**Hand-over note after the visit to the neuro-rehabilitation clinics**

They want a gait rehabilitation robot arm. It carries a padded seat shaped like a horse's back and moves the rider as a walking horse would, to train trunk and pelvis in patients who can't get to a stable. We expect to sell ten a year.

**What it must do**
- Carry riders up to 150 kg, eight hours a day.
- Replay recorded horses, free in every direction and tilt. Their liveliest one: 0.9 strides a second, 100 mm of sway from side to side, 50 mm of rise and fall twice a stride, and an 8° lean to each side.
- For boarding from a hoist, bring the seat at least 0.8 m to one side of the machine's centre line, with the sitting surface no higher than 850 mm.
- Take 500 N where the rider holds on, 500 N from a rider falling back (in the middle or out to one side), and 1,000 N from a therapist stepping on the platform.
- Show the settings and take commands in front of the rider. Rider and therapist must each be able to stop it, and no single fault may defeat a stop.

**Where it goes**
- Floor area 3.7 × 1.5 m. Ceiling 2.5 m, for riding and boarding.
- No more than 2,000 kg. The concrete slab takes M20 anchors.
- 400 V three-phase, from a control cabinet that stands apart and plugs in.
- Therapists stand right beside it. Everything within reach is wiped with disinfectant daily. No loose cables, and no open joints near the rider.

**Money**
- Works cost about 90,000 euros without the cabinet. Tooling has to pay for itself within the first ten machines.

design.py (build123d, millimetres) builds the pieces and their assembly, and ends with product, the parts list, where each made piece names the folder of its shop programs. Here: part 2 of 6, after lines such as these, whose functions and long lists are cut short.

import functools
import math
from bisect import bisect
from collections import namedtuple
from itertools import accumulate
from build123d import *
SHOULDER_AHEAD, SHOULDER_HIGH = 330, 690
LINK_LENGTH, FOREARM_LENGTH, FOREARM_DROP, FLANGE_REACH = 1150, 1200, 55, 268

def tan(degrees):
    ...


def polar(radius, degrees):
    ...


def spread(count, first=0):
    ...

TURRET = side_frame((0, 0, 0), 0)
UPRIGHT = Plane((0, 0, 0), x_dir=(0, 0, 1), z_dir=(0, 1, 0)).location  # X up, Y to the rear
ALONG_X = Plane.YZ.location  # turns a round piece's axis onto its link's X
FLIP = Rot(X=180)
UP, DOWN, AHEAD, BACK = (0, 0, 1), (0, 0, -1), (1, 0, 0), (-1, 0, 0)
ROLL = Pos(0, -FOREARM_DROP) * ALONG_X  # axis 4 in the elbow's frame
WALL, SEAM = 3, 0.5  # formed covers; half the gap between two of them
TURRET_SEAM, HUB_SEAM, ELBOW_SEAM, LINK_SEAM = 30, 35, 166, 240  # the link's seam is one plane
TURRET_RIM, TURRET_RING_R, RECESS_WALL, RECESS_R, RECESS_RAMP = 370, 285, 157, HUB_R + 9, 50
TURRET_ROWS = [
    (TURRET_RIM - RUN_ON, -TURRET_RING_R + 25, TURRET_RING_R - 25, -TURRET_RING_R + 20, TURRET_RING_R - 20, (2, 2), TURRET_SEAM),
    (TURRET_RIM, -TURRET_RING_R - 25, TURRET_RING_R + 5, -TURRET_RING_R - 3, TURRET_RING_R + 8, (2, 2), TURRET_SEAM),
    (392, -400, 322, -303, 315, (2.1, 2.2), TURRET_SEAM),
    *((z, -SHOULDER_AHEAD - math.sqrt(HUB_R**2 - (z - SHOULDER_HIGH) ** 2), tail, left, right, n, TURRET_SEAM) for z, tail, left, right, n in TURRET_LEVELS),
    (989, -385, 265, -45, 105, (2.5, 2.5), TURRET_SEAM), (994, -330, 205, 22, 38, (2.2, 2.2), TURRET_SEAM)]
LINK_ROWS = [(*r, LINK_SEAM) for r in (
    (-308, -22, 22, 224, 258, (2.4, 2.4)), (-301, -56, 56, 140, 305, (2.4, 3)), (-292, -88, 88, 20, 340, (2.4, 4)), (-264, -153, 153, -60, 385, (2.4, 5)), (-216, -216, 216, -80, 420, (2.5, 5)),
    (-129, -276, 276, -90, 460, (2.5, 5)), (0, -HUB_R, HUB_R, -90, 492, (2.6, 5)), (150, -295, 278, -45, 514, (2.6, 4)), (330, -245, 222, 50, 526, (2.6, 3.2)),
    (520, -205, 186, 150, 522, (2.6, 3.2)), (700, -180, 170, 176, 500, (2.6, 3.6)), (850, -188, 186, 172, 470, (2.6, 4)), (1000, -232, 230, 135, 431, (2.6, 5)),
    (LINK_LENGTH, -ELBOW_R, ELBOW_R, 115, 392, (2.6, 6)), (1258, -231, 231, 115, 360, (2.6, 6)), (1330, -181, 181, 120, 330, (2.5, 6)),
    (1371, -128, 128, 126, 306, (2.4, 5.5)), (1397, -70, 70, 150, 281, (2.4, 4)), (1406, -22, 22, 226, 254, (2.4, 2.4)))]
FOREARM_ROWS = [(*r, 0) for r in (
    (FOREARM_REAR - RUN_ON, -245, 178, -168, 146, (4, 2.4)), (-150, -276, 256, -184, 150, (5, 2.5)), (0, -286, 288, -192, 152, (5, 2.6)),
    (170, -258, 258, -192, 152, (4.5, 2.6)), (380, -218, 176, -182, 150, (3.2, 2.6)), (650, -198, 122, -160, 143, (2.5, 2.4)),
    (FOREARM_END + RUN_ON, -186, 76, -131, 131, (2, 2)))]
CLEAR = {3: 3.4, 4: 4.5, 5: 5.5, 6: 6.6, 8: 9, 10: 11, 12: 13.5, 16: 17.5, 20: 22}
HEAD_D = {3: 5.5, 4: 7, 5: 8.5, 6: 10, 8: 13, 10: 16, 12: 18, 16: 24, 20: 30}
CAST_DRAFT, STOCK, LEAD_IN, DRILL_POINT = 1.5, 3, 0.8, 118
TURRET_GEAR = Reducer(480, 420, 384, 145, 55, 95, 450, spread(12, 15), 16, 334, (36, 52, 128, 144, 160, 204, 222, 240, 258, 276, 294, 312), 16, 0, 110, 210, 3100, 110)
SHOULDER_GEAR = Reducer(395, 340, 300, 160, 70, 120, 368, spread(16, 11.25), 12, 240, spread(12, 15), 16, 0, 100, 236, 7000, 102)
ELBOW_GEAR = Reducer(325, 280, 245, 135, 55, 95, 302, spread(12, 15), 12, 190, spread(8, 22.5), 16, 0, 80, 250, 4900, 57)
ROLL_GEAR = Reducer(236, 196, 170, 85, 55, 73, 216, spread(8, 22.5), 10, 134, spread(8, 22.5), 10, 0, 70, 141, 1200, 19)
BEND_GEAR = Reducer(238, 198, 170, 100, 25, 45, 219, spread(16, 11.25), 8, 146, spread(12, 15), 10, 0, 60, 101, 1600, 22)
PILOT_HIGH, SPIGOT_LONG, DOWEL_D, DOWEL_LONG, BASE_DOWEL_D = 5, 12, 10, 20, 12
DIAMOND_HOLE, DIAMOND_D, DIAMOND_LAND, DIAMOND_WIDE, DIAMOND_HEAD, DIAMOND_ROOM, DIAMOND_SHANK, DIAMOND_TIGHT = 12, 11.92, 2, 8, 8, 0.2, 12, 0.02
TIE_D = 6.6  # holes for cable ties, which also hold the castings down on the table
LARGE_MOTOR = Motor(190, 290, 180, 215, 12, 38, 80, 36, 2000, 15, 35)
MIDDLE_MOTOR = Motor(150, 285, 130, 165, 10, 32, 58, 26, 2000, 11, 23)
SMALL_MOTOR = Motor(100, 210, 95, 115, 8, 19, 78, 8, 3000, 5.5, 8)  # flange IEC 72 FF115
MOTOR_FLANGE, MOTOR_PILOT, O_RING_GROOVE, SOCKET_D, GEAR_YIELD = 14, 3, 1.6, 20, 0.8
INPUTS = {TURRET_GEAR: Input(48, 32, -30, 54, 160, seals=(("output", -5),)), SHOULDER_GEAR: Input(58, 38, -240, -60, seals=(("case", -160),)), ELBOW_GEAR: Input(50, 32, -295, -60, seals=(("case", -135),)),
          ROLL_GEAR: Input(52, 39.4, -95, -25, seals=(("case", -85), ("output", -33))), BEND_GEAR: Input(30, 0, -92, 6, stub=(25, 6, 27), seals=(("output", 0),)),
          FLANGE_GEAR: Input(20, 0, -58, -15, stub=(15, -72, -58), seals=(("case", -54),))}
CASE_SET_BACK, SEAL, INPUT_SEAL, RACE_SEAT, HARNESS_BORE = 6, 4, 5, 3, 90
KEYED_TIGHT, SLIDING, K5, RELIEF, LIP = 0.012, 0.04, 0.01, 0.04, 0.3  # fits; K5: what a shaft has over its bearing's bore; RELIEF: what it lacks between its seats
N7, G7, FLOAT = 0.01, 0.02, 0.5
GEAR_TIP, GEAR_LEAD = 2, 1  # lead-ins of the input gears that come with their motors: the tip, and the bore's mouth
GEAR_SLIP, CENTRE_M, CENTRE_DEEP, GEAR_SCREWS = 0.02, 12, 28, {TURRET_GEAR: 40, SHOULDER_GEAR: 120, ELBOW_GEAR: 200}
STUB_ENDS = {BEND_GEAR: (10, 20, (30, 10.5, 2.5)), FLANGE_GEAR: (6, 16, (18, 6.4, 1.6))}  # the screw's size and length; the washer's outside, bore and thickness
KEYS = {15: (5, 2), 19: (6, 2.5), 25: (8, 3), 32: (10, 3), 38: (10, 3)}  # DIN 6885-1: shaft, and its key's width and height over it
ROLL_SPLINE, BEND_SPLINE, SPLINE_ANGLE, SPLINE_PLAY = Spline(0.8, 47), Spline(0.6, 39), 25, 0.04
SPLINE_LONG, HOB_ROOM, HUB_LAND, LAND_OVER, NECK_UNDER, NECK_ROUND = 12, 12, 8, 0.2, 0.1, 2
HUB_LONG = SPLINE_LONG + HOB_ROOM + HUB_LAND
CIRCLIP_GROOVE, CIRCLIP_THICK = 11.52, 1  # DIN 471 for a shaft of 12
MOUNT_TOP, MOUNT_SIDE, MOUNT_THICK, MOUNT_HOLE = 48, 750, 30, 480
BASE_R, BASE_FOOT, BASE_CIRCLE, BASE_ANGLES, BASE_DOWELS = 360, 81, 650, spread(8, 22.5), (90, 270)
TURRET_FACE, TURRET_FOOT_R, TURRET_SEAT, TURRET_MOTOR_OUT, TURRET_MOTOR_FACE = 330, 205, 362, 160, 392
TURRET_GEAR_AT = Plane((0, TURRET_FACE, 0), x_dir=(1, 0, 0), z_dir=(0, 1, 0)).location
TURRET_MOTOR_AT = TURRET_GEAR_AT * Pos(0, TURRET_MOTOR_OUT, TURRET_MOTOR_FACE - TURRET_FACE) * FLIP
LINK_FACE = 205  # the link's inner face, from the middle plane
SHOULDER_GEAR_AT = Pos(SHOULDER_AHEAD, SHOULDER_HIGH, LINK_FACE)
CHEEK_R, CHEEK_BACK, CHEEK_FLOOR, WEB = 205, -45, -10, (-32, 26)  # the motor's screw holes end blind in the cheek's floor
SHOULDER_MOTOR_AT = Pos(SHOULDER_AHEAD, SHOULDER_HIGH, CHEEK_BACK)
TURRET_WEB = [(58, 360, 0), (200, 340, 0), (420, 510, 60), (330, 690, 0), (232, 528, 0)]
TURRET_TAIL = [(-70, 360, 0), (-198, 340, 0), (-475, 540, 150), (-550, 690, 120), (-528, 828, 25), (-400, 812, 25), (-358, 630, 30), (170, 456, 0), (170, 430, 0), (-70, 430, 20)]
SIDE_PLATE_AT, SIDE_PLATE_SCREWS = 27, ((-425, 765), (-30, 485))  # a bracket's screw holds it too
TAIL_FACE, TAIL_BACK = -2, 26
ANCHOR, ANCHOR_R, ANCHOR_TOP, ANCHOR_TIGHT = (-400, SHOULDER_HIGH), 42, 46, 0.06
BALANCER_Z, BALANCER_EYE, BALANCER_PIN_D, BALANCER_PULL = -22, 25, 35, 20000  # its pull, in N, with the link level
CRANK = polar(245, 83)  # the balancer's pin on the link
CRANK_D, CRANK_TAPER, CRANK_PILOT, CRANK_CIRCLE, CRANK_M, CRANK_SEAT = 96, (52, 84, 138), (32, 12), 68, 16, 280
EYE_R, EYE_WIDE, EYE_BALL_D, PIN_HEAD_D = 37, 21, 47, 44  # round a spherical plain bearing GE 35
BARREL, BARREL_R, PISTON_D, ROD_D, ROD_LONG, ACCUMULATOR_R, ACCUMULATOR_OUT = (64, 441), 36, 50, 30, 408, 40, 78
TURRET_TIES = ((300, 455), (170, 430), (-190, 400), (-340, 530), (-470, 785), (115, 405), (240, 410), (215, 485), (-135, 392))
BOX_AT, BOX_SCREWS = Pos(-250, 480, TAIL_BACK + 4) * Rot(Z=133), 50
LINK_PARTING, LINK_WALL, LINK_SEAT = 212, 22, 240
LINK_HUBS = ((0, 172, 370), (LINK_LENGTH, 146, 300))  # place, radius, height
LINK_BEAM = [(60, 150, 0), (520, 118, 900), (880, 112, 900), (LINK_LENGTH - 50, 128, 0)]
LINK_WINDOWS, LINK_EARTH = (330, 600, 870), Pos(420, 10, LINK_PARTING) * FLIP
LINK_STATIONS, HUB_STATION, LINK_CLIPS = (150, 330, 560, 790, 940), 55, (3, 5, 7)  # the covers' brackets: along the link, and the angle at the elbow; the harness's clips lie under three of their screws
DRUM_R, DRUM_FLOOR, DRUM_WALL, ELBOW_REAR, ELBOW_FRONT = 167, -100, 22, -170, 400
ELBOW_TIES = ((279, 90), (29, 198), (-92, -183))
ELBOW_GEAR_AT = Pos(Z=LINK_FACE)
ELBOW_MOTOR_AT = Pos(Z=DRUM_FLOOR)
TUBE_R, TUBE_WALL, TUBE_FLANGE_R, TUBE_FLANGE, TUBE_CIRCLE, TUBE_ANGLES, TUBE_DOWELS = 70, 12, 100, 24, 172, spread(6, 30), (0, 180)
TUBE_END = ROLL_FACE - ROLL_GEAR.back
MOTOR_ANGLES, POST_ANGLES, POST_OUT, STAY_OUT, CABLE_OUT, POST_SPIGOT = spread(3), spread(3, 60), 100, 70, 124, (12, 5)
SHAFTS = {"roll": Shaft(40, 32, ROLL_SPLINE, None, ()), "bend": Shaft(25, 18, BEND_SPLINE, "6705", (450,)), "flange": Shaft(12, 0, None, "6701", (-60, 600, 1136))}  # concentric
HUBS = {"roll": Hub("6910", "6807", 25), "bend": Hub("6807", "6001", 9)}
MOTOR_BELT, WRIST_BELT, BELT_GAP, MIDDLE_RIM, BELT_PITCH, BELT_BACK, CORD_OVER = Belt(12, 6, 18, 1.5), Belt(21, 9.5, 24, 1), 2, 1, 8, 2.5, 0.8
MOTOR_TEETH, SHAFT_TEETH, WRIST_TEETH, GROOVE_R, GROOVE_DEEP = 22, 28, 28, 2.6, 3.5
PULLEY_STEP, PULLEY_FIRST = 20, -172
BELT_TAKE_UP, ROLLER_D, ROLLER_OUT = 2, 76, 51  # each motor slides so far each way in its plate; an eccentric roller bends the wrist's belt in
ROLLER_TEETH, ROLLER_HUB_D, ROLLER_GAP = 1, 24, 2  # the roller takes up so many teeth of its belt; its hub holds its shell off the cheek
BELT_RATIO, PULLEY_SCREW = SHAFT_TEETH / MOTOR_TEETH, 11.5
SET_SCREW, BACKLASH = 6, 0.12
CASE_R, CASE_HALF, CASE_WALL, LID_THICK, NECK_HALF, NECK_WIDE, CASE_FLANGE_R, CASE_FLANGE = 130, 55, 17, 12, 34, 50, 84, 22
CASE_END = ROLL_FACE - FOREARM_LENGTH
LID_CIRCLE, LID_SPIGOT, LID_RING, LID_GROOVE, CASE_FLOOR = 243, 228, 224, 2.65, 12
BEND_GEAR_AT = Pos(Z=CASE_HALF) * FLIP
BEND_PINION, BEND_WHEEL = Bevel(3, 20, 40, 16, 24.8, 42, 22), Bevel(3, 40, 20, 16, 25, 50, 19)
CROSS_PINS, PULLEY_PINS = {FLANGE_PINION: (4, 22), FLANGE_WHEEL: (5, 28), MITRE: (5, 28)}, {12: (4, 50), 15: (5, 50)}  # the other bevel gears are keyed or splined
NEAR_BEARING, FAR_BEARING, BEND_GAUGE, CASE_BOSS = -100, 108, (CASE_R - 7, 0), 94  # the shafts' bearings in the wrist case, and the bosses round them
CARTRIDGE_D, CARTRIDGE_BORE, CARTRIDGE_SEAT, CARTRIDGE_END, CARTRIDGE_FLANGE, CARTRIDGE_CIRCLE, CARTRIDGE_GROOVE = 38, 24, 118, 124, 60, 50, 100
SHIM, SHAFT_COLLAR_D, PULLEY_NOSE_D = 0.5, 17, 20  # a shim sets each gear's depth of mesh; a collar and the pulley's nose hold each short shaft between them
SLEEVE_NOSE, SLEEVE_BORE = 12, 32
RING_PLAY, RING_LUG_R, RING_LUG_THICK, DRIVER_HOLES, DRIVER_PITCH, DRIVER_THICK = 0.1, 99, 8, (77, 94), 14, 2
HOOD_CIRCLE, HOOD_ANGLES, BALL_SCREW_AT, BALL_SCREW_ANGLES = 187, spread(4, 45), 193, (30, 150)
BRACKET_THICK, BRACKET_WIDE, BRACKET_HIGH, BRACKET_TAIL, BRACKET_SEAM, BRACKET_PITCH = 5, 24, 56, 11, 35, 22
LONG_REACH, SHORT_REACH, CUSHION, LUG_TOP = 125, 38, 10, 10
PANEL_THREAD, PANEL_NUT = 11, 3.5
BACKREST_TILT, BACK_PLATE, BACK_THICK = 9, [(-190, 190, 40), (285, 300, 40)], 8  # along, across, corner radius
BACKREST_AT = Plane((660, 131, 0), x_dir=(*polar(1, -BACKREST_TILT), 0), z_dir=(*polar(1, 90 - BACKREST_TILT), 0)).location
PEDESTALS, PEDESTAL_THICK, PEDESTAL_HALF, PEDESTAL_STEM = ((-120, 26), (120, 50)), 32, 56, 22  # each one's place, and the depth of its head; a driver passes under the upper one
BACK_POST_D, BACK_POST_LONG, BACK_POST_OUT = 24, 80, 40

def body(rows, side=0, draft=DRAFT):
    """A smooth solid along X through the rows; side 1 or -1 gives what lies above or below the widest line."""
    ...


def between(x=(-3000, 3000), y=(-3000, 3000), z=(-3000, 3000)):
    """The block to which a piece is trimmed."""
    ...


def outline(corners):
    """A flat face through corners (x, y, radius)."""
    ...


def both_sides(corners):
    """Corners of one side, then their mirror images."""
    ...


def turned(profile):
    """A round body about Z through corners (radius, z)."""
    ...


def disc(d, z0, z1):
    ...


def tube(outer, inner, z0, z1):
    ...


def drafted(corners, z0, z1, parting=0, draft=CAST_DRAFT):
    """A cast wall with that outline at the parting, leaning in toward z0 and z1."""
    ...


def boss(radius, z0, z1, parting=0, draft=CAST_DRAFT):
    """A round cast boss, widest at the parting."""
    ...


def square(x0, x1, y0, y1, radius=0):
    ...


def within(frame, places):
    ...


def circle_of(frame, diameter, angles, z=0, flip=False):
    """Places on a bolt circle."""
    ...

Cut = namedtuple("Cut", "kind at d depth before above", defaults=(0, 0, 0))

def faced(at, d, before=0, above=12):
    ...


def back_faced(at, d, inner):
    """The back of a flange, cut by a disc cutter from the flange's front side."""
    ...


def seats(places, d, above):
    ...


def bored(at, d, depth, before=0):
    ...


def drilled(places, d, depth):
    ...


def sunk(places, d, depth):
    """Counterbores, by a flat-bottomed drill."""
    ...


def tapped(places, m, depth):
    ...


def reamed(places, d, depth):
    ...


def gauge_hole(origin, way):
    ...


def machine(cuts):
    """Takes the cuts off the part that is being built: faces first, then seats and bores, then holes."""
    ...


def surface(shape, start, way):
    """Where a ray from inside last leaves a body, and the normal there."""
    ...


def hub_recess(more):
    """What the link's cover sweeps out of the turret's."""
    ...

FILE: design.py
# ---------------------------------------------------------------- where the covers are fastened
def mount(skin, start, degrees, pad, reach, normal=None):
    """A bracket's place: on its pad, pointing square at the skin where a ray from start meets it."""
    point, way = surface(skin, start, Vector(*polar(1, degrees)))
    way = Vector(*(normal or (way.X, way.Y))).normalized()
    foot = point - way * (reach + WALL + CUSHION - 1)
    return Plane((round(foot.X), round(foot.Y), pad), x_dir=way, z_dir=(0, 0, 1)).location


def turret_skin(side):
    return TURRET.inverse() * UPRIGHT * body(TURRET_ROWS, side)


@functools.cache
def turret_mounts():
    tail = [mount(turret_skin(1), (0, height, TURRET_SEAM + 5), 180, TURRET_SEAM - BRACKET_SEAM, SHORT_REACH) for height in (450, 520, 830)]
    nose = [mount(turret_skin(-1), (SHOULDER_AHEAD, SHOULDER_HIGH, CHEEK_BACK + BRACKET_SEAM), a, CHEEK_BACK, LONG_REACH) for a in (45, -25)]
    return tail, nose


@functools.cache
def recess_mounts():
    """Two brackets stand on their feet and hold the right cover by the wall of its recess: a long one on the side plate, a short one on the web."""
    recess, ramp = TURRET.inverse() * UPRIGHT * hub_recess(0), 90 - RECESS_RAMP
    return [mount(recess, (*start, face + BRACKET_THICK + BRACKET_SEAM), a + 180, face + BRACKET_THICK, reach, polar(1, a))
            for start, a, face, reach in (((-12, 640), ramp, SIDE_PLATE_AT + WALL, LONG_REACH), ((200, 388), 0, WEB[1], SHORT_REACH))]


@functools.cache
def link_mounts():
    return [mount(body(LINK_ROWS, 1), (x, 0, LINK_SEAM + 5), a, LINK_FACE, LONG_REACH) for x in LINK_STATIONS for a in (90, -90)]


@functools.cache
def hub_mounts():
    """Round the elbow the brackets hang from above, clear of the harness's loop."""
    return [mount(body(LINK_ROWS, 1), (LINK_LENGTH, 0, LINK_SEAM + 5), a, LINK_SEAM + BRACKET_SEAM, SHORT_REACH) * FLIP for a in (HUB_STATION, -HUB_STATION)]


@functools.cache
def forearm_mounts():
    """On the elbow housing, and on the tube."""
    at = lambda x, a: mount(body(FOREARM_ROWS, 1), (x, -FOREARM_DROP, 5), a, -BRACKET_SEAM, SHORT_REACH)
    return [at(-120, 90), at(40, 90), at(300, 90), at(-120, -90), at(200, -90)], [at(780, -90), at(660, 90)]


def back_posts(z):
    """So far over the underside of the backrest's plate."""
    return [BACKREST_AT * Pos(x, s * BACK_POST_OUT, z) for x, _ in PEDESTALS for s in (1, -1)]


def lug(at, toward):
    """A cast finger from toward out to a bracket's pad."""
    tip, way = at.position, at.position - Vector(*toward, at.position.Z)
    finger = drafted([(-way.length, -20, 0), (14, -15, 11), (14, 15, 11), (-way.length, 20, 0)], tip.Z + 4, LUG_TOP)
    return Pos(tip.X, tip.Y) * Rot(Z=math.degrees(math.atan2(way.Y, way.X))) * (finger + boss(13, tip.Z - 2, tip.Z + 6, tip.Z + 6, 5))


def ear(at, toward, top):
    """A cast ear on the link, from a hub out to a bracket's pad."""
    tip, way = at.position, at.position - Vector(*toward, at.position.Z)
    return Pos(tip.X, tip.Y) * Rot(Z=math.degrees(math.atan2(way.Y, way.X))) * drafted([(140 - way.length, -20, 0), (15, -16, 13), (15, 16, 13), (140 - way.length, 20, 0)], LINK_PARTING, top, LINK_PARTING)


def pad_cuts(mounts, above=4):
    places = [at * FLIP for at in mounts]
    return seats(places, 32, above) + tapped(places, 8, 15)


def tie_holes(spots, top, depth):
    return drilled([Pos(x, y, top) for x, y in spots], TIE_D, depth)


# ---------------------------------------------------------------- castings: each gives its outside and its core
def output_cuts(gear, at, thick, bore_before):
    """The pilot, dowel and bolt holes that meet a reducer's output."""
    holes = circle_of(at, gear.circle, gear.angles, flip=True)
    return bored(at * FLIP, gear.pilot, thick + 12, bore_before) + reamed(circle_of(at, gear.circle, [gear.dowel], flip=True), DOWEL_D, DIAMOND_SHANK) + drilled(holes, CLEAR[gear.m], thick + 14)


def case_cuts(gear, at, face_d, before):
    """The seat, spigot bore and tapped holes for a reducer's case."""
    seat = at * Pos(Z=-gear.back)
    return faced(seat, face_d, before) + bored(seat, gear.spigot, SPIGOT_LONG + 2, before) + tapped(circle_of(seat, gear.case_circle, gear.case_angles), gear.case_m, 2 * gear.case_m)


def motor_cuts(motor, at, depth, before):
    """at: the motor's flange, with Z along its shaft."""
    return bored(at * FLIP, motor.pilot + 0.1, depth, before) + tapped(circle_of(at, motor.circle, spread(4, 45), flip=True), motor.m, 2 * motor.m)


def base_casting():
    floor, top = MOUNT_TOP - STOCK, TURRET_FACE - TURRET_GEAR.back + STOCK
    bore = TURRET_GEAR.spigot / 2 - STOCK - 1
    with BuildPart() as base:
        add(turned([(0, floor), (BASE_R, floor), (BASE_R - 1.5, BASE_FOOT + 3, 4), (288, BASE_FOOT + 6, 14), (252, 190, 40), (250, top), (0, top)]))
        for angle in spread(8)[1::2]:
            add(Rot(Z=angle) * (drafted(square(240, BASE_R - 14, -12, 12), floor, top - 40, floor) & turned([(0, floor), (BASE_R - 10, floor), (BASE_R - 14, BASE_FOOT + 8), (245, top - 45), (0, top - 45)])))
        add(drafted(square(200, BASE_R - 8, -66, 66, 16), floor, 134, floor, 3))
    with BuildPart() as core:
        add(turned([(0, floor - 40), (258, floor - 40), (263, floor), (261, 66, 30), (228, 172, 20), (bore + 1.5, 184, 6), (bore, top), (bore - 4, top + 40), (0, top + 40)]))
        add(drafted(square(150, BASE_R + 40, -44, 44), floor - 20, 112, floor, 3))  # the harness's tunnel
    return base.part, core.part


def base_cuts():
    bolts, under = circle_of(Pos(Z=BASE_FOOT), BASE_CIRCLE, BASE_ANGLES), Pos(Z=MOUNT_TOP)
    return [*faced(under * FLIP, 2 * BASE_R + 10, 520), *reamed(circle_of(under, BASE_CIRCLE, BASE_DOWELS, flip=True), BASE_DOWEL_D, 18),
            *case_cuts(TURRET_GEAR, TURRET * TURRET_GEAR_AT, 510, TURRET_GEAR.spigot - 2 * STOCK - 2), *seats(bolts, 36, 10), *drilled(bolts, CLEAR[20], 40), *gauge_hole((0, 251, 220), (0, 1, 0))]


def turret_pads():
    """For the junction box and the side plate; the last lies under a bracket."""
    return circle_of(BOX_AT, 2 * BOX_SCREWS, (0, 180)) + [Pos(x, y, SIDE_PLATE_AT) for x, y, *_ in (*SIDE_PLATE_SCREWS, recess_mounts()[0].position)]


def turret_casting():
    seat, under = LINK_FACE - SHOULDER_GEAR.back + STOCK, TURRET_FACE - 6
    slab = lambda top: drafted(square(-300, 300, under, top), -260, TURRET_FOOT_R - 10, draft=1.1)
    with BuildPart() as turret:
        add(TURRET_GEAR_AT * disc(2 * TURRET_FOOT_R, -20, 80) & slab(TURRET_SEAT + 7))
        add(drafted(square(-86, 86, under + 0.2, TURRET_MOTOR_FACE + 7, 6), -TURRET_MOTOR_OUT - 80, 0, draft=1.1))
        add(drafted(TURRET_WEB, *WEB))
        add(drafted(TURRET_TAIL, TAIL_FACE, TAIL_BACK))
        add(Pos(SHOULDER_AHEAD, SHOULDER_HIGH) * boss(CHEEK_R, CHEEK_BACK - STOCK, seat))
        with Locations(ANCHOR):
            add(boss(ANCHOR_R, BALANCER_Z + BALANCER_EYE / 2 - 1, ANCHOR_TOP + STOCK))
        for at in turret_mounts()[0]:
            add(Pos(at.position.X, at.position.Y) * boss(13, at.position.Z - 2, 2, 0, 5))
        for at in turret_pads():
            add(at * boss(14, -10, 2, -10, 5))
    bore = SHOULDER_GEAR.spigot / 2 - STOCK
    return turret.part, Pos(SHOULDER_AHEAD, SHOULDER_HIGH) * turned([(0, CHEEK_BACK - 30), (LARGE_MOTOR.pilot / 2 - 8, CHEEK_BACK - 30), (LARGE_MOTOR.pilot / 2 - 5, CHEEK_FLOOR), (158, CHEEK_FLOOR, 14), (bore, seat), (bore - 5, seat + 50), (0, seat + 50)])


def turret_cuts():
    motor_seat, anchor = TURRET_MOTOR_AT * FLIP, Pos(*ANCHOR, BALANCER_Z + BALANCER_EYE / 2 + 1) * FLIP
    return [*faced(TURRET_GEAR_AT * FLIP, 530), *output_cuts(TURRET_GEAR, TURRET_GEAR_AT, 62, 0), *seats(circle_of(TURRET_GEAR_AT, TURRET_GEAR.circle, TURRET_GEAR.angles, TURRET_SEAT - TURRET_FACE), 28, 12),
            *faced(motor_seat, 200), *motor_cuts(MIDDLE_MOTOR, TURRET_MOTOR_AT, 8, 0), *bored(TURRET_MOTOR_AT * Pos(Z=TURRET_MOTOR_FACE - TURRET_FACE), INPUTS[TURRET_GEAR].outside + 4, 58),
            *case_cuts(SHOULDER_GEAR, SHOULDER_GEAR_AT, 2 * CHEEK_R + 4, SHOULDER_GEAR.spigot - 2 * STOCK - 8),
            *faced(SHOULDER_MOTOR_AT * FLIP, 2 * CHEEK_R + 4, LARGE_MOTOR.pilot - 22), *motor_cuts(LARGE_MOTOR, SHOULDER_MOTOR_AT, CHEEK_FLOOR - CHEEK_BACK + 3, LARGE_MOTOR.pilot - 22),
            *faced(anchor, 2 * ANCHOR_R + 4), *faced(Pos(*ANCHOR, ANCHOR_TOP), 2 * ANCHOR_R + 4), *bored(anchor, BALANCER_PIN_D, ANCHOR_TOP - anchor.position.Z + 1), *seats(turret_pads(), 32, 4), *tapped(turret_pads()[:-1], 6, 12),
            *tapped([turret_pads()[-1], recess_mounts()[1] * Pos(Z=-BRACKET_THICK)], 8, 18),
            *pad_cuts(turret_mounts()[0]), *tapped([at * FLIP for at in turret_mounts()[1]], 8, 15), *tie_holes(TURRET_TIES, 32, 70),
            *gauge_hole((0, TURRET_FACE + 18, TURRET_FOOT_R - 10), UP), *gauge_hole((SHOULDER_AHEAD + CHEEK_R - 1, SHOULDER_HIGH, 60), AHEAD)]


def link_casting():
    under = LINK_FACE - STOCK
    slope = lambda less: Solid.extrude(Plane.XZ * outline([(-300, 0), (1400, 0), (1400, 280 - less), (LINK_LENGTH - 146, 292 - less), (560, 362 - less), (-300, 362 - less)]), (0, 800, 0)).moved(Pos(0, -400))
    with BuildPart() as link:
        add(drafted(both_sides(LINK_BEAM), LINK_PARTING, 380, LINK_PARTING) & slope(0))
        for x, radius, top in LINK_HUBS:
            add(Pos(x) * boss(radius, under, top, LINK_PARTING))
        add(Rot(Z=math.degrees(math.atan2(CRANK[1], CRANK[0]))) * drafted([(120, -90, 0), (260, -46, 0), (260, 46, 0), (120, 90, 0)], LINK_PARTING, CRANK_SEAT - 4, LINK_PARTING))
        add(Pos(*CRANK) * boss(CRANK_D / 2 + 2, under, CRANK_SEAT + STOCK, LINK_PARTING))
        for at in link_mounts():
            add(Pos(at.position.X, at.position.Y) * boss(14, under + 1, LINK_PARTING + 2, LINK_PARTING, 5))
        add([ear(at, (0, 0), LINK_PARTING + LINK_WALL) for at in link_mounts()[:2]] + [ear(at, (LINK_LENGTH, 0), at.position.Z - 3) for at in hub_mounts()])
        add([Pos(at.position) * boss(13, -4, STOCK, -4, 5) for at in hub_mounts()])
        for x, radius, top in LINK_HUBS:
            add(Pos(x) * turned([(0, LINK_SEAT + 2), (radius - 32, LINK_SEAT + 2, 5), (radius - 26, top), (0, top)]), mode=Mode.SUBTRACT)
    with BuildPart() as core:
        add(drafted(both_sides([(186, 0, 150), (142, 116, 16), (520, 96, 900), (880, 90, 900), (985, 94, 20)]), LINK_PARTING + LINK_WALL, 380, LINK_PARTING + LINK_WALL, 2) & slope(LINK_WALL))
        for x in LINK_WINDOWS:
            add(Pos(x) * boss(48, 270, 400, 270, 3))
    return link.part, core.part


def link_cuts():
    cuts, crank = [], Pos(*CRANK, LINK_FACE)
    for gear, (x, radius, top) in zip((SHOULDER_GEAR, ELBOW_GEAR), LINK_HUBS):
        at = Pos(x, 0, LINK_FACE)
        cuts += faced(at * FLIP, 2 * radius + 4) + output_cuts(gear, at, LINK_SEAT - LINK_FACE - 6, 0) + seats(circle_of(at, gear.circle, gear.angles, LINK_SEAT - LINK_FACE), 28, 5)
        cuts += gauge_hole((x, -radius, LINK_PARTING + 10), (0, -1, 0))
    return [*cuts, *faced(crank * FLIP, CRANK_D + 8), *bored(crank * FLIP, CRANK_PILOT[0], CRANK_PILOT[1] + 2), *seats([Pos(*CRANK, CRANK_SEAT)], CRANK_D + 8, 6),
            *drilled(circle_of(crank, CRANK_CIRCLE, spread(6), flip=True), CLEAR[CRANK_M], CRANK_SEAT - LINK_FACE + 8),
            *pad_cuts(link_mounts() + hub_mounts()), *tapped([LINK_EARTH], 6, 12), *tie_holes([(x, 30 * (-1) ** k) for k, x in enumerate(LINK_WINDOWS)], 240, 34)]


def elbow_casting():
    top, floor = LINK_FACE - ELBOW_GEAR.back + STOCK, DRUM_FLOOR - STOCK
    ends = drafted(square(ELBOW_REAR - 5.5, ELBOW_FRONT + 5.5, -400, 400), -120, 120)
    with BuildPart() as housing:
        add(boss(DRUM_R, floor, top))
        add(ROLL * turned([(0, 60), (92, 60), (92, 150, 200), (TUBE_R + 2, ELBOW_FRONT - TUBE_FLANGE - 14, 8), (TUBE_FLANGE_R, ELBOW_FRONT - TUBE_FLANGE - 10, 3), (TUBE_FLANGE_R, ELBOW_FRONT + 10), (0, ELBOW_FRONT + 10)]) & ends)
        add(Pos(0, -FOREARM_DROP) * drafted(square(ELBOW_REAR - 10, -80, 36, 66), floor + 3, -floor - 3) & ends)
        add(Pos(0, -FOREARM_DROP) * drafted(square(ELBOW_REAR - 10, -40, -POST_OUT - 14, 50), -16, 16) & ends)
        add(ROLL * disc(98, ELBOW_REAR - 10, -100) & ends)
        for at in forearm_mounts()[0]:
            add(lug(at, (0, 0) if at.position.X < 100 else (at.position.X, -FOREARM_DROP)))
    with BuildPart() as core:
        add(boss(ELBOW_GEAR.spigot / 2 - STOCK, DRUM_FLOOR + DRUM_WALL, top + 40))
        add(ROLL * turned([(0, 60), (76, 60), (76, 150, 200), (TUBE_R - TUBE_WALL - 2, ELBOW_FRONT - 40), (TUBE_R - TUBE_WALL - 2, ELBOW_FRONT + 45), (0, ELBOW_FRONT + 50)]))
    return housing.part, core.part


def elbow_cuts():
    front, rear, (_, seat, wide, _) = ROLL * Pos(Z=ELBOW_FRONT), ROLL * Pos(Z=ELBOW_REAR), BEARINGS[HUBS["roll"].runs_in]
    posts = circle_of(rear, 2 * POST_OUT, POST_ANGLES, flip=True)
    return [*case_cuts(ELBOW_GEAR, ELBOW_GEAR_AT, 2 * DRUM_R + 4, ELBOW_GEAR.spigot - 2 * STOCK - 8), *faced(ELBOW_MOTOR_AT * FLIP, 2 * DRUM_R + 4), *motor_cuts(MIDDLE_MOTOR, ELBOW_MOTOR_AT, 25, 0),
            *faced(front, 2 * TUBE_FLANGE_R + 4), *tapped(circle_of(front, TUBE_CIRCLE, TUBE_ANGLES), 12, 22), *reamed(circle_of(front, TUBE_CIRCLE, TUBE_DOWELS), DOWEL_D, 12),
            *faced(rear * FLIP, 250), *bored(rear * FLIP, seat, wide), *bored(rear * FLIP, seat - 8, wide + 1.5), *drilled([rear * FLIP], 50, 70), *tapped(posts, 8, 26), *reamed(posts, POST_SPIGOT[0], POST_SPIGOT[1] + 1),
            *pad_cuts(forearm_mounts()[0]), *tie_holes(ELBOW_TIES, 14, 50), *gauge_hole((0, -DRUM_R, 60), (0, -1, 0))]


def tube_casting():
    front_r, inner = ROLL_GEAR.flange / 2, TUBE_R - TUBE_WALL
    with BuildPart() as forearm:
        add(ROLL * turned([(0, ELBOW_FRONT - 10), (TUBE_FLANGE_R, ELBOW_FRONT - 10), (TUBE_FLANGE_R, ELBOW_FRONT + TUBE_FLANGE + 2.5, 2), (TUBE_R, ELBOW_FRONT + TUBE_FLANGE + 5, 4), (TUBE_R, TUBE_END - 50, 20),
                           (96, TUBE_END - 28, 3), (front_r, TUBE_END - 26.5, 2), (front_r, TUBE_END + 10), (0, TUBE_END + 10)]))
        add(drafted(square(ELBOW_FRONT - 5.5, TUBE_END + 6, -400, 400), -130, 130), mode=Mode.INTERSECT)
        for at in forearm_mounts()[1]:
            add(lug(at, (at.position.X, -FOREARM_DROP)))
        for x, head in PEDESTALS:
            top, half = Pos((BACKREST_AT * Pos(x, 0, -BACK_POST_LONG)).position) * Rot(Z=-BACKREST_TILT), PEDESTAL_THICK / 2
            add([top * drafted(square(-half, half, -deep, STOCK + 0.5, 4), -wide, wide) for deep, wide in ((head, PEDESTAL_HALF), (80, PEDESTAL_STEM))])
    return forearm.part, ROLL * turned([(0, ELBOW_FRONT - 50), (inner, ELBOW_FRONT - 45), (inner, TUBE_END + 45), (0, TUBE_END + 50)])


def tube_cuts():
    rear, front = ROLL * Pos(Z=ELBOW_FRONT), ROLL * Pos(Z=TUBE_END)
    pins = circle_of(rear, TUBE_CIRCLE, TUBE_DOWELS, flip=True)
    return [*faced(rear * FLIP, 2 * TUBE_FLANGE_R + 4), *drilled(circle_of(rear, TUBE_CIRCLE, TUBE_ANGLES, flip=True), CLEAR[12], 30), *reamed(pins[:1], DOWEL_D, 12), *reamed(pins[1:], DIAMOND_HOLE, DIAMOND_HEAD),
            *back_faced(rear * Pos(Z=TUBE_FLANGE) * FLIP, 2 * TUBE_FLANGE_R + 4, TUBE_CIRCLE - WASHERS[12][1] - 2),
            *faced(front, ROLL_GEAR.flange + 4), *bored(front, ROLL_GEAR.spigot, ROLL_GEAR.length - ROLL_GEAR.back + 1, 2 * (TUBE_R - TUBE_WALL)), *drilled(circle_of(front, ROLL_GEAR.case_circle, ROLL_GEAR.case_angles), CLEAR[10], 30),
            *back_faced(front * Pos(Z=-TUBE_FLANGE), ROLL_GEAR.flange + 4, ROLL_GEAR.case_circle - WASHERS[10][1] - 1), *pad_cuts(forearm_mounts()[1]),
            *seats(back_posts(-BACK_POST_LONG), 46, STOCK + 1), *tapped(back_posts(-BACK_POST_LONG), 8, 23),
            *gauge_hole((TUBE_END - TUBE_FLANGE / 2, -FOREARM_DROP, -ROLL_GEAR.flange / 2), DOWN)]


def case_casting():
    rim, floor = -CASE_HALF + LID_THICK - STOCK, CASE_HALF - CASE_FLOOR - 2
    with BuildPart() as case:
        add(boss(CASE_R, rim, CASE_HALF + STOCK))
        add(drafted(square(CASE_END + 10, -100, -NECK_HALF, NECK_HALF), -NECK_WIDE + 8, NECK_WIDE))
        add(ALONG_X * turned([(0, CASE_END - 10), (CASE_FLANGE_R, CASE_END - 10), (CASE_FLANGE_R, CASE_END + CASE_FLANGE + 2, 2), (0, CASE_END + CASE_FLANGE + 8)]) & drafted(square(CASE_END - 5, 0, -200, 200), -100, 100))
    with BuildPart() as core:
        add(turned([(0, floor), (CASE_R - CASE_WALL - 5, floor, 6), (CASE_R - CASE_WALL - 2, rim), (CASE_R - CASE_WALL - 5, rim - 35), (0, rim - 35)]))
        add([Rot(Z=a) * Pos(Z=floor + 2) * drafted(square(CASE_BOSS, CASE_R - 4, -NECK_HALF, NECK_HALF, 8), -floor - 34, 0) for a in spread(2)], mode=Mode.SUBTRACT)
    return case.part, core.part


def driver_screws(out):
    """On the back of the wrist case's flange, in the roll reducer's frame."""
    return [Pos(s * DRIVER_PITCH / 2, out, CASE_FLANGE) for s in (1, -1)]

def case_cuts_all():
    end, lid, far = ALONG_X * Pos(Z=CASE_END), Pos(Z=-CASE_HALF + LID_THICK) * FLIP, ALONG_X * Pos(Z=CARTRIDGE_SEAT)
    (_, seat, wide, _), neck, bolts = BEARINGS["6005"], NEAR_BEARING - CASE_END, circle_of(BEND_GEAR_AT, BEND_GEAR.circle, BEND_GEAR.angles, CASE_FLOOR)
    return [*faced(end * FLIP, 2 * CASE_FLANGE_R + 4), *bored(end * FLIP, ROLL_GEAR.pilot, PILOT_HIGH + 1), *bored(end * FLIP * Pos(Z=-PILOT_HIGH - 1), seat, neck - PILOT_HIGH - 1),
            *drilled([end * FLIP], seat + 1, neck - wide - SLEEVE_NOSE), *drilled([end * FLIP], seat - 7, neck + 8), *back_faced(end * Pos(Z=CASE_FLANGE) * FLIP, 2 * CASE_FLANGE_R + 4, ROLL_GEAR.circle - HEAD_D[10] - 2),
            *drilled(circle_of(end, ROLL_GEAR.circle, ROLL_GEAR.angles, flip=True), CLEAR[10], CASE_FLANGE + 2), *reamed(circle_of(end, ROLL_GEAR.circle, [ROLL_GEAR.dowel], flip=True), DOWEL_D, 12),
            *faced(BEND_GEAR_AT * FLIP, 2 * CASE_R + 4), *bored(BEND_GEAR_AT * FLIP, BEND_GEAR.pilot, 16), *seats(bolts, 18, 3), *drilled([at * Pos(Z=-CASE_FLOOR) * FLIP for at in bolts], CLEAR[10], 16),
            *reamed(circle_of(BEND_GEAR_AT, BEND_GEAR.circle, [BEND_GEAR.dowel], flip=True), DOWEL_D, 16),
            *faced(lid, 2 * CASE_R + 4, 216), *bored(lid, LID_SPIGOT, 7.5, 220), *tapped(circle_of(lid, LID_CIRCLE, spread(6, 30)), 6, 12),
            *seats([far], CARTRIDGE_FLANGE + 1, CASE_R - CARTRIDGE_SEAT + 1), *bored(far, CARTRIDGE_D, CARTRIDGE_SEAT - CASE_BOSS + 3), *tapped(circle_of(far, CARTRIDGE_CIRCLE, spread(4, 45)), 5, 12),
            *tapped(within(end, driver_screws(DRIVER_HOLES[0])), 4, 9),
            *gauge_hole((-170, 0, 8 - NECK_WIDE), DOWN), *gauge_hole((*BEND_GAUGE, CASE_HALF), UP)]


CASTINGS = {"Base": (base_casting, base_cuts), "Turret": (turret_casting, turret_cuts), "Link arm": (link_casting, link_cuts),
            "Elbow housing": (elbow_casting, elbow_cuts), "Forearm tube": (tube_casting, tube_cuts), "Wrist case": (case_casting, case_cuts_all)}


def casting(name):
    (outside, core), cuts = (f() for f in CASTINGS[name])
    with BuildPart() as piece:
        add(outside)
        if core:
            add(core, mode=Mode.SUBTRACT)
        machine(cuts)
    return piece.part


def make_base():
    return casting("Base")


def make_turret():
    return casting("Turret")


def make_link_arm():
    return casting("Link arm")


def make_elbow_housing():
    return casting("Elbow housing")


def make_forearm_tube():
    return casting("Forearm tube")


def make_wrist_case():
    return casting("Wrist case")


# ---------------------------------------------------------------- standard parts
KEY_FLATS = {4: 3, 5: 4, 6: 5, 8: 6, 10: 8, 12: 10, 16: 14, 20: 17}
BEARINGS = {"6001": (12, 28, 8, 17.1), "6002": (15, 32, 9, 20.4), "6005": (25, 47, 12, 32), "6010": (50, 80, 16, 60),
            "6701": (12, 18, 4, 14), "6705": (25, 32, 4, 27.4), "6807": (35, 47, 7, 38.5), "6910": (50, 72, 12, 57)}  # bore, outside, width, inner ring
WASHERS = {8: (8.4, 16, 1.6), 10: (10.5, 20, 2), 12: (13, 24, 2.5)}  # ISO 7089


def socket_screw(m, length, head, flats, deep):
    tip = min(0.6, 0.12 * m)
    with BuildPart() as screw:
        add(turned([(0, -length), (m / 2 - tip, -length), (m / 2, tip - length), (m / 2, 0), *head, (0, head[-1][1])]))
        with BuildSketch(Plane.XY.offset(head[-1][1])):
            RegularPolygon(flats / 2, 6, major_radius=False)
        extrude(amount=-deep, mode=Mode.SUBTRACT)
    return screw.part


def make_screw(standard, m, length):
    if standard == "ISO4762":
        r = HEAD_D[m] / 2
        return socket_screw(m, length, [(r, 0), (r, 0.9 * m), (r - 0.09 * m, m)], KEY_FLATS[m], 0.55 * m)
    if standard == "ISO7380":
        return socket_screw(m, length, [(0.95 * m, 0), (0.95 * m, 0.08 * m), (0.86 * m, 0.22 * m), (0.38 * m, 0.55 * m)], 0.6 * m, 0.4 * m)
    if standard == "ISO4026":
        return socket_screw(m, length, [(m / 2 - 0.1, 0)], m / 2, 0.65 * m)
    return turned([(0, -length), (0.1 * m, -length), (m / 2, 0.8 * m - length), (m / 2, 0), (0.95 * m, 0), (0.95 * m, 0.45 * m), (0.62 * m, 0.83 * m), (0, 0.83 * m)])


def make_dowel(d, length):
    return turned([(0, 0), (0.4 * d, 0), (d / 2, d / 10), (d / 2, length - d / 10), (0.4 * d, length), (0, length)])


def make_diamond_pin():
    """Its round shank stands on z = 0. Under that its head is relieved along X, and bears on two lands."""
    tip, corner = -DIAMOND_HEAD, DIAMOND_D / 2 / (1 - DIAMOND_LAND / DIAMOND_WIDE)
    with BuildPart() as pin:
        add(turned([(0, tip), (DIAMOND_D / 2 - LEAD_IN, tip), (DIAMOND_D / 2, tip + 2 * LEAD_IN), (DIAMOND_D / 2, 0), (0, 0)]))
        with BuildSketch():
            Polygon((DIAMOND_WIDE / 2, 0), (0, corner), (-DIAMOND_WIDE / 2, 0), (0, -corner))
        extrude(amount=tip, mode=Mode.INTERSECT)
        add(disc(DOWEL_D + DIAMOND_TIGHT, 0, DIAMOND_SHANK))
        chamfer(edges().sort_by(Axis.Z)[-1], LEAD_IN)
    return pin.part


def make_nut(m, flats, high, over_all=0):
    """over_all: with the collar of a lock nut."""
    with BuildPart() as nut:
        with BuildSketch():
            RegularPolygon(flats / 2, 6, major_radius=False)
            Circle(m / 2, mode=Mode.SUBTRACT)
        extrude(amount=high)
        if over_all:
            add(turned([(m / 2, high), (0.47 * flats, high), (0.4 * flats, over_all), (m / 2, over_all)]))
    return nut.part


def make_o_ring(bore, cord):
    return Solid.make_torus((bore + cord) / 2, cord / 2)


def make_bearing_ring(size, outer):
    bore, outside, wide, middle = BEARINGS[size]
    return tube(outside, middle + 0.06, 0, wide) if outer else tube(middle, bore, 0, wide)


def make_lip_seal(bore, outside, wide):
    lip, r = bore / 2 - LIP, outside / 2 + 0.05
    return turned([(lip, 0), (r, 0), (r, wide), (r - 1, wide), (r - 1, 1.2), (bore / 2 + 1, 1.2), (bore / 2 + 1, wide - 1), (lip, wide - 1)])


def make_sealing_cap(d, wide):
    """Its floor lies on z = 0."""
    r = d / 2 + 0.25
    return turned([(0, 0), (r, 0), (r, wide), (r - 1.2, wide), (r - 1.2, 1.2), (0, 1.2)])


def make_circlip():
    with BuildPart() as clip:
        with BuildSketch():
            Circle(CIRCLIP_GROOVE / 2 + 1.8)
            Circle(CIRCLIP_GROOVE / 2, mode=Mode.SUBTRACT)
            Rectangle(CIRCLIP_GROOVE, 1.2, align=(Align.MIN, Align.CENTER), mode=Mode.SUBTRACT)
        extrude(amount=CIRCLIP_THICK)
    return clip.part


def thread(d, pitch, z0, z1, male=False, x=0, y=0):
    return {"male": male, "d": d, "pitch": pitch, "from": [x, y, z0], "to": [x, y, z1]}


# ---------------------------------------------------------------- reducers
def bearing_room(gear):
    """Depth and places of the two main bearings."""
    deep = round(gear.output / 24)
    return deep, (-0.27 * gear.length - deep, 14 - gear.length)


def reducer_holes(gear, part):
    if part == "case":
        if gear is ROLL_GEAR:
            return tapped(circle_of(Pos(Z=-gear.back), gear.case_circle, gear.case_angles, flip=True), gear.case_m, gear.back - gear.front) + tapped(circle_of(Pos(Z=-CASE_SET_BACK), HOOD_CIRCLE, HOOD_ANGLES), 4, 10)
        return drilled(circle_of(Pos(Z=-gear.front), gear.case_circle, gear.case_angles), CLEAR[gear.case_m], gear.back - gear.front)
    return sunk(circle_of(Pos(), gear.circle, [gear.dowel]), DIAMOND_HOLE, DIAMOND_HEAD + DIAMOND_ROOM) + tapped(circle_of(Pos(), gear.circle, gear.angles), gear.m, 1.9 * gear.m)


def seal_seats(gear, part):
    feed = INPUTS[gear]
    return [Pos(0, feed.out) * disc(feed.outside + 2 * INPUT_SEAL + 0.1, z, z + INPUT_SEAL) for where, z in feed.seals if where == part]


def make_reducer_case(gear):
    front = min(gear.spigot, gear.case_circle - HEAD_D[gear.case_m] - 2) / 2
    spigot, rear, bore = max(-gear.back - SPIGOT_LONG, -gear.length), gear.spigot / 2 - 8, gear.output / 2 + 0.05
    hole, mouth = {TURRET_GEAR: HARNESS_BORE, BEND_GEAR: 0}.get(gear, INPUTS[gear].outside + 1) / 2, -CASE_SET_BACK
    tail = [(rear, spigot), (rear, -gear.length)] if spigot > -gear.length else []
    (deep, places), seat = bearing_room(gear), gear.output / 2 + RACE_SEAT
    grooves = [p for z in reversed(places) for p in ((bore, z), (seat, z), (seat, z + deep), (bore, z + deep))]
    with BuildPart() as case:
        add(turned([(bore + SEAL, mouth), (front - 0.05, mouth), (front - 0.05, -gear.front), (gear.flange / 2, -gear.front), (gear.flange / 2, -gear.back), (gear.spigot / 2 - 0.05, -gear.back),
                    (gear.spigot / 2 - 0.05, spigot + 1), (gear.spigot / 2 - 1, spigot), *tail, (hole, -gear.length), (hole, 7 - gear.length), (bore, 7 - gear.length), *grooves, (bore, mouth - SEAL), (bore + SEAL, mouth - SEAL)]))
        for seat in seal_seats(gear, "case"):
            add(seat, mode=Mode.SUBTRACT)
        machine(reducer_holes(gear, "case"))
        for angle in (90, 270):
            with BuildSketch(Plane(Rot(Z=angle) * Pos(gear.flange / 2, 0, -(gear.front + gear.back) / 2) * Rot(Y=90))):
                RegularPolygon(2.5, 6, major_radius=False)
            extrude(amount=-4, mode=Mode.SUBTRACT)
    return case.part


def make_reducer_output(gear):
    r, (deep, places), end, feed = gear.output / 2, bearing_room(gear), 8 - gear.length, INPUTS[gear]
    grooves = [p for z in places for p in ((r, z + deep + 0.05), (r - deep - 0.05, z + deep + 0.05), (r - deep - 0.05, z - 0.05), (r, z - 0.05))]
    with BuildPart() as output:
        add(turned([(0, PILOT_HIGH), (gear.pilot / 2 - 1, PILOT_HIGH), (gear.pilot / 2 - 0.02, PILOT_HIGH - 1), (gear.pilot / 2 - 0.02, 0), (r, 0), *grooves, (r, end), (0, end)]))
        add(Pos(0, feed.out) * disc(feed.outside + 1, feed.start - 1, feed.end + 1), mode=Mode.SUBTRACT)
        if through := {TURRET_GEAR: HARNESS_BORE, ROLL_GEAR: SHAFTS["bend"].d + 6}.get(gear):
            add(disc(through, end, PILOT_HIGH), mode=Mode.SUBTRACT)
        for seat in seal_seats(gear, "output"):
            add(seat, mode=Mode.SUBTRACT)
        machine(reducer_holes(gear, "output"))
    return output.part


def keyed(d, z0, z1, play=0):
    """A shaft with its parallel key on the +X side; with play, the bore and keyway for it."""
    wide, over = KEYS[round(d)]
    return disc(d, z0, z1) + between((0, d / 2 + over + 10 * play), (-wide / 2 - play / 2, wide / 2 + play / 2), (z0, z1))


def spline_sizes(spline):
    """Its tip and root diameters."""
    return round(spline.module * (spline.teeth + 2), 1), round(spline.module * (spline.teeth - 2.5), 1)


def spline_flank(spline, play, over=0):
    """Three points of a tooth's flank, as (radius, degrees from its middle). play: what it lacks in thickness; over: what a hub's has beyond the shaft's tips and roots."""
    pitch, (tip, root) = spline.module * spline.teeth / 2, spline_sizes(spline)
    involute = lambda r: math.tan(a := math.acos(pitch * math.cos(math.radians(SPLINE_ANGLE)) / r)) - a
    return [(r, math.degrees((math.pi * spline.module / 2 - play) / (2 * pitch) + involute(pitch) - involute(r))) for r in (root / 2 + 3 * over, pitch, tip / 2 + over)]


def splined(spline, z0, z1, play, over):
    """Involute teeth, one of them on +X."""
    flank, edges = spline_flank(spline, play, over), []
    for a in spread(spline.teeth):
        rise, fall = [polar(r, a - half) for r, half in flank], [polar(r, a + half) for r, half in reversed(flank)]
        edges += [Edge.make_three_point_arc(*rise), Edge.make_line(rise[-1], fall[0]), Edge.make_three_point_arc(*fall), Edge.make_line(fall[-1], polar(flank[0][0], a + 360 / spline.teeth - flank[0][1]))]
    return Solid.extrude(Pos(Z=z0) * Face(Wire(edges)), (0, 0, z1 - z0))


def spline_gap(spline, z0, z1):
    """One gap between a shaft's teeth, on +X."""
    tip, wide = (flank := [polar(r, 180 / spline.teeth - half) for r, half in spline_flank(spline, SPLINE_PLAY)])[-1]
    with BuildPart() as gap:
        with BuildSketch(Plane.XY.offset(z0 - 1)):
            add(outline([*flank, (tip + 0.5, wide + 0.5 * tan(SPLINE_ANGLE)), (tip + 0.5, -wide - 0.5 * tan(SPLINE_ANGLE)), *((x, -y) for x, y in reversed(flank))]))
        extrude(amount=z1 - z0 + 2, dir=(0, 0, 1))
    return gap.part


def splined_bore(spline, mouth, end):
    """A hub's bore: plain at its mouth, where the shaft's land centres it, then toothed."""
    teeth = mouth + math.copysign(HUB_LAND + 0.5, end - mouth)
    return disc(spline_sizes(spline)[0] + LAND_OVER, mouth, teeth) + splined(spline, *sorted((teeth, end)), -SPLINE_PLAY, 0.1)


SHAFT_ENDS = {TURRET_GEAR: TURRET_MOTOR_FACE - MIDDLE_MOTOR.shaft_long - TURRET_FACE, SHOULDER_GEAR: CHEEK_BACK + LARGE_MOTOR.shaft_long - LINK_FACE, ELBOW_GEAR: DRUM_FLOOR + MIDDLE_MOTOR.shaft_long - LINK_FACE}


def gear_tip(gear):
    """The free end of an input gear that sits on its motor, with Z pointing out of it."""
    feed = INPUTS[gear]
    return Pos(Z=feed.start) * FLIP if feed.out else Pos(Z=feed.end)


def stub_thread(gear):
    if gear not in STUB_ENDS:
        return []
    (_, start, end), (m, length, _) = INPUTS[gear].stub, STUB_ENDS[gear]
    return tapped([Pos(Z=end) if end > 0 else Pos(Z=start) * FLIP], m, length)


def make_reducer_input(gear):
    feed = INPUTS[gear]
    with BuildPart() as gear_in:
        add(disc(feed.outside, feed.start, feed.end))
        if feed.stub:
            add(keyed(feed.stub[0] - GEAR_SLIP, *feed.stub[1:]))
            machine(stub_thread(gear))
        elif gear is ROLL_GEAR:
            chamfer(edges().sort_by(Axis.Z)[-1], GEAR_TIP)
            add([splined_bore(ROLL_SPLINE, feed.start, feed.start + HUB_LONG), disc(SHAFTS["roll"].bore + 2 * GEAR_LEAD, feed.start, feed.end)], mode=Mode.SUBTRACT)
        else:  # its bore ends on the motor's shaft
            mouth, tip, floor, r = feed.end if feed.out else feed.start, gear_tip(gear), SHAFT_ENDS[gear], (feed.bore + GEAR_SLIP) / 2
            inward = math.copysign(GEAR_LEAD, floor - mouth)
            chamfer(faces().filter_by(Plane.XY).sort_by_distance(tip.position)[0].edges(), GEAR_TIP)
            add(turned([(0, mouth), (r + GEAR_LEAD, mouth), (r, mouth + inward), (0, mouth + inward)]), mode=Mode.SUBTRACT)
            add(keyed(2 * r, *sorted((mouth, floor)), GEAR_SLIP), mode=Mode.SUBTRACT)
            machine(sunk([tip], HEAD_D[CENTRE_M] + 2, CENTRE_M) + drilled([tip], CLEAR[CENTRE_M], abs(tip.position.Z - floor) + 1))
    return gear_in.part


def make_main_bearing(gear):
    deep = bearing_room(gear)[0]
    return tube(gear.output + 2 * RACE_SEAT, gear.output - 2 * deep, 0, deep)


# ---------------------------------------------------------------- servomotors: the flange is at z = 0, the shaft points to +Z
def motor_parts(motor):
    """Where the stator, the brake and the encoder end."""
    return -round(0.68 * motor.length), -round(0.84 * motor.length), -motor.length


def make_stator(motor):
    end = motor_parts(motor)[0]
    with BuildPart() as stator:
        with BuildSketch():
            RectangleRounded(motor.side, motor.side, 0.11 * motor.side)
            with PolarLocations(motor.circle / 2, 4, 45):
                Circle(CLEAR[motor.m] / 2, mode=Mode.SUBTRACT)
        extrude(amount=-MOTOR_FLANGE)
        add([disc(motor.side - 4, end, -MOTOR_FLANGE), disc(motor.pilot - 0.03, 0, MOTOR_PILOT)])
        add([disc(0.56 * motor.side, end + 12, -MOTOR_FLANGE - 10), disc(motor.shaft + 0.06, end, MOTOR_PILOT)], mode=Mode.SUBTRACT)
        if motor is not SMALL_MOTOR:
            add(tube(motor.pilot + 7.6, motor.pilot + 1.8, -O_RING_GROOVE, 0), mode=Mode.SUBTRACT)
    return stator.part


def centre_thread(motor):
    return tapped([Pos(Z=motor.shaft_long)] * (motor is not SMALL_MOTOR), CENTRE_M, CENTRE_DEEP)


def make_rotor(motor):
    with BuildPart() as rotor:
        add(disc(motor.shaft, 15 - motor.length, motor.shaft_long))
        chamfer(edges().sort_by(Axis.Z)[-1], GEAR_LEAD)
        add(keyed(motor.shaft, 8, motor.shaft_long - 3))
        add(disc(0.56 * motor.side - 2, motor_parts(motor)[0] + 12.1, -MOTOR_FLANGE - 10.1))
        machine(centre_thread(motor))
    return rotor.part


def make_brake(motor):
    start, end, _ = motor_parts(motor)
    return tube(motor.side - 8, motor.shaft + 0.2, end, start)


def motor_socket(motor):
    """The mouth of its one socket for power, brake and encoder, Z pointing out."""
    _, start, end = motor_parts(motor)
    return Pos(motor.side / 2 - 6, 0, (start + end) / 2) * Rot(Y=90)


def make_encoder(motor):
    _, start, end = motor_parts(motor)
    with BuildPart() as encoder:
        add(turned([(0, start), (0.3 * motor.side, start), (0.3 * motor.side, end, 5), (0, end)]))
        add(motor_socket(motor) * disc(SOCKET_D, 16 - motor.side / 2, 0))
        add(disc(motor.shaft + 0.2, end + 12, start), mode=Mode.SUBTRACT)
    return encoder.part


# ---------------------------------------------------------------- hydropneumatic balancer: it lies along X from its eye
def balancer_eye(way):
    with BuildPart() as eye:
        with BuildSketch():
            Circle(EYE_R)
            with Locations((way * 28, 0)):
                Rectangle(56, 36)
        extrude(amount=EYE_WIDE / 2, both=True)
        add(Solid.make_sphere(EYE_BALL_D / 2) & between(z=(-BALANCER_EYE / 2, BALANCER_EYE / 2)))
        Hole(BALANCER_PIN_D / 2 + 0.03)
    return eye.part


def make_balancer_barrel():
    """The accumulator lies on it, and a passage joins the two at the rod's end."""
    (start, end), beside, r = BARREL, Pos(0, ACCUMULATOR_OUT) * ALONG_X, ACCUMULATOR_R
    with BuildPart() as barrel:
        add(balancer_eye(1))
        add(ALONG_X * turned([(0, 54), (17, 54), (17, start), (BARREL_R, start, 6), (BARREL_R, end, 6), (0, end)]))
        add(beside * turned([(0, start + 2), (8, start + 2), (8, start + 16), (r, start + 16, 6), (r, end, 6), (0, end)]))  # with its charging valve
        add([between((x - 16, x + 16), (0, ACCUMULATOR_OUT), (-16, 16)) for x in (start + 60, end - 24)])
        add([ALONG_X * disc(PISTON_D + 0.1, start + 8, end - 12), ALONG_X * disc(ROD_D + 0.1, end - 13, end), beside * disc(2 * r - 10, start + 26, end - 12)], mode=Mode.SUBTRACT)
        add(Pos(end - 18) * Rot(X=-90) * disc(10, 0, ACCUMULATOR_OUT), mode=Mode.SUBTRACT)
    return barrel.part


def make_balancer_rod():
    with BuildPart() as rod:
        add(balancer_eye(-1) & between(x=(-EYE_R - 4, 100)))
        add([ALONG_X * disc(ROD_D, -ROD_LONG, 4 - EYE_R), ALONG_X * disc(PISTON_D, -ROD_LONG, 16 - ROD_LONG)])
    return rod.part


# ---------------------------------------------------------------- wheels of the wrist drive
def pulley_d(teeth):
    return round(teeth * BELT_PITCH / math.pi - 2 * CORD_OVER, 1)


def motor_pulley_screw():
    """It bears on the motor's shaft, beside the key."""
    return [Cut("plain tap", Pos(0, pulley_d(MOTOR_TEETH) / 2, PULLEY_SCREW) * Rot(X=-90), SET_SCREW, (pulley_d(MOTOR_TEETH) - SMALL_MOTOR.shaft) / 2 + 1)]


def pin_hole(at, across, d):
    """For a cross pin along Y, reamed through hub and shaft together."""
    return reamed([at * Pos(0, across / 2) * Rot(X=-90)], d, across + 2)


def pulley_blank(teeth, belt, rims):
    """One pulley of each pair has no rims, so that the belt slides on."""
    outside = pulley_d(teeth)
    with BuildPart() as pulley:
        with BuildSketch():
            Circle(outside / 2)
            with PolarLocations(outside / 2 - GROOVE_DEEP + GROOVE_R, teeth, 90):
                Circle(GROOVE_R, mode=Mode.SUBTRACT)
        extrude(amount=belt.pulley)
        if rims:
            rows = ((0, belt.rim), ((belt.pulley - MIDDLE_RIM) / 2, MIDDLE_RIM), (belt.pulley - belt.rim, belt.rim))
            add([disc(outside + 2 * BELT_BACK, z, z + wide) for z, wide in rows])
    return pulley.part


def make_motor_pulley():
    with BuildPart() as pulley:
        add(pulley_blank(MOTOR_TEETH, MOTOR_BELT, False))
        add(keyed(SMALL_MOTOR.shaft + SLIDING, 0, MOTOR_BELT.pulley, 0.02), mode=Mode.SUBTRACT)
        machine(motor_pulley_screw())
    return pulley.part


def make_pinned_pulley(teeth, belt, bore, rims, nose):
    """nose: how far its hub reaches out, to bear on a bearing's inner ring."""
    with BuildPart() as pulley:
        add(pulley_blank(teeth, belt, rims))
        if nose:
            add(disc(PULLEY_NOSE_D, belt.pulley, belt.pulley + nose))
        Hole(bore / 2)
        machine(pin_hole(Pos(Z=belt.pulley / 2), pulley_d(teeth) + 2 * BELT_BACK * rims, PULLEY_PINS[bore][0]))  # through the middle rim too
    return pulley.part


def make_hub_pulley(name):
    """Its long hub runs in a bearing, and takes the splined end of a hollow shaft up to a shoulder. The next shaft's bearing floats in its back."""
    hub, spline = HUBS[name], SHAFTS[name].spline
    (journal, _, wide, ring), (_, seat, deep, _) = BEARINGS[hub.runs_in], BEARINGS[hub.holds]
    collar = ELBOW_REAR - PULLEYS_AT[0] if name == "roll" else PULLEY_STEP
    with BuildPart() as pulley:
        add(pulley_blank(SHAFT_TEETH, MOTOR_BELT, True))
        add([disc(ring - 1, MOTOR_BELT.pulley, collar), disc(journal + K5, collar, collar + wide), disc(journal - 2, collar + wide, hub.seat + HUB_LONG)])
        add([disc(seat + G7, 0, deep + FLOAT), disc(spline_sizes(spline)[0] - 3, 0, hub.seat)], mode=Mode.SUBTRACT)
        add(splined_bore(spline, hub.seat + HUB_LONG, hub.seat), mode=Mode.SUBTRACT)
    return pulley.part


def make_belt(wide, first, second, apart, roller=None):
    """It runs round a pulley at the origin and one at x = apart; a roller midway, so far toward -Y, bends one span in. Its teeth are left out"""
    lean = math.degrees(math.acos((first - second) / 2 / apart))
    low = math.degrees(math.atan2(roller, apart / 2) + math.acos((first / 2 + BELT_BACK + ROLLER_D / 2) / math.hypot(roller, apart / 2))) if roller else lean
    with BuildPart() as belt:
        with BuildSketch():
            for more, mode in ((BELT_BACK, Mode.ADD), (0, Mode.SUBTRACT)):
                near, far, back = first / 2 + more, second / 2 + more, ROLLER_D / 2 + BELT_BACK - more
                leaves, meets = polar(near, -low), Vector(apart, 0) + polar(far, low - 180 if roller else -low)
                with BuildLine():
                    ThreePointArc(polar(near, lean), (-near, 0), leaves)
                    if roller:
                        on, top, off = (Vector(apart / 2, -roller) + polar(back, a) for a in (180 - low, 90, low))
                        Line(leaves, on)
                        ThreePointArc(on, top, off)
                    Line(off if roller else leaves, meets)
                    ThreePointArc(meets, (apart + far, 0), Vector(apart, 0) + polar(far, lean))
                    Line(Vector(apart, 0) + polar(far, lean), polar(near, lean))
                make_face(mode=mode)
        extrude(amount=wide)
    return belt.part


def make_roller(long):
    with BuildPart() as roller:
        add([tube(ROLLER_HUB_D, CLEAR[8], 0, ROLLER_GAP), tube(ROLLER_D, CLEAR[8], ROLLER_GAP, long)])
    return roller.part


def hub_end(wheel):
    """From the cone's apex."""
    return wheel.module * wheel.mate / 2 + wheel.hub_long


def bevel_pin(wheel):
    return hub_end(wheel) - 5.5


def make_bevel(wheel, turn=0):
    """Straight teeth, 20 degrees. The cone's apex is the origin, the hub lies toward +Z; a gap faces +X, turned by so many teeth."""
    m, cone = wheel.module, math.atan2(wheel.teeth, wheel.mate)
    far = m * math.hypot(wheel.teeth, wheel.mate) / 2
    near, pitch = 1 - wheel.face / far, m * wheel.teeth / 2 / math.cos(cone)
    spot = lambda up, k=1: (k * (far * math.sin(cone) + up * math.cos(cone)), k * (far * math.cos(cone) - up * math.sin(cone)))
    base, involute = pitch * math.cos(math.radians(20)), lambda a: math.tan(a) - a
    half = lambda r: (math.pi * m / 4 + BACKLASH * m / 2) / pitch + involute(math.acos(min(1, base / r))) - involute(math.radians(20))
    flank = [(r * math.sin(half(r)), r * math.cos(half(r)) - pitch) for r in (pitch + m * k for k in (-1.25, -0.8, -0.4, 0, 0.4, 0.8, 1.2))]
    gap = [Wire.make_polygon([(spot(up, k)[0], k * across, spot(up, k)[1]) for across, up in [*flank, *((-a, u) for a, u in reversed(flank))]]) for k in (near - 0.08, 1.08)]
    back, end = spot(-2 * m), hub_end(wheel)
    with BuildPart() as bevel:
        add(turned([(0, spot(-2 * m, near)[1]), spot(-2 * m, near), spot(0.9 * m, near), spot(0.9 * m), back, (wheel.hub / 2, back[1]), (wheel.hub / 2, end), (0, end)]))
        add([Rot(Z=a + turn * 360 / wheel.teeth) * Solid.make_loft(gap, ruled=True) for a in spread(wheel.teeth)], mode=Mode.SUBTRACT)
        add(disc(wheel.bore + SLIDING, 0, end) if wheel in CROSS_PINS else splined_bore(BEND_SPLINE, end, 0) if wheel is BEND_PINION else keyed(wheel.bore, 0, end, 0.02), mode=Mode.SUBTRACT)
        if wheel in CROSS_PINS:
            machine(pin_hole(Pos(Z=bevel_pin(wheel)), wheel.hub, CROSS_PINS[wheel][0]))
    return bevel.part


# ---------------------------------------------------------------- panel parts: the panel's face is z = 0
def make_panel_part(part):
    with BuildPart() as piece:
        add(turned([(0, -part.deep), (part.thread / 2 - 1, -part.deep), (part.thread / 2 - 1, -PANEL_THREAD - 1), (part.thread / 2, -PANEL_THREAD), (part.thread / 2, 0), *part.front]))
    return piece.part
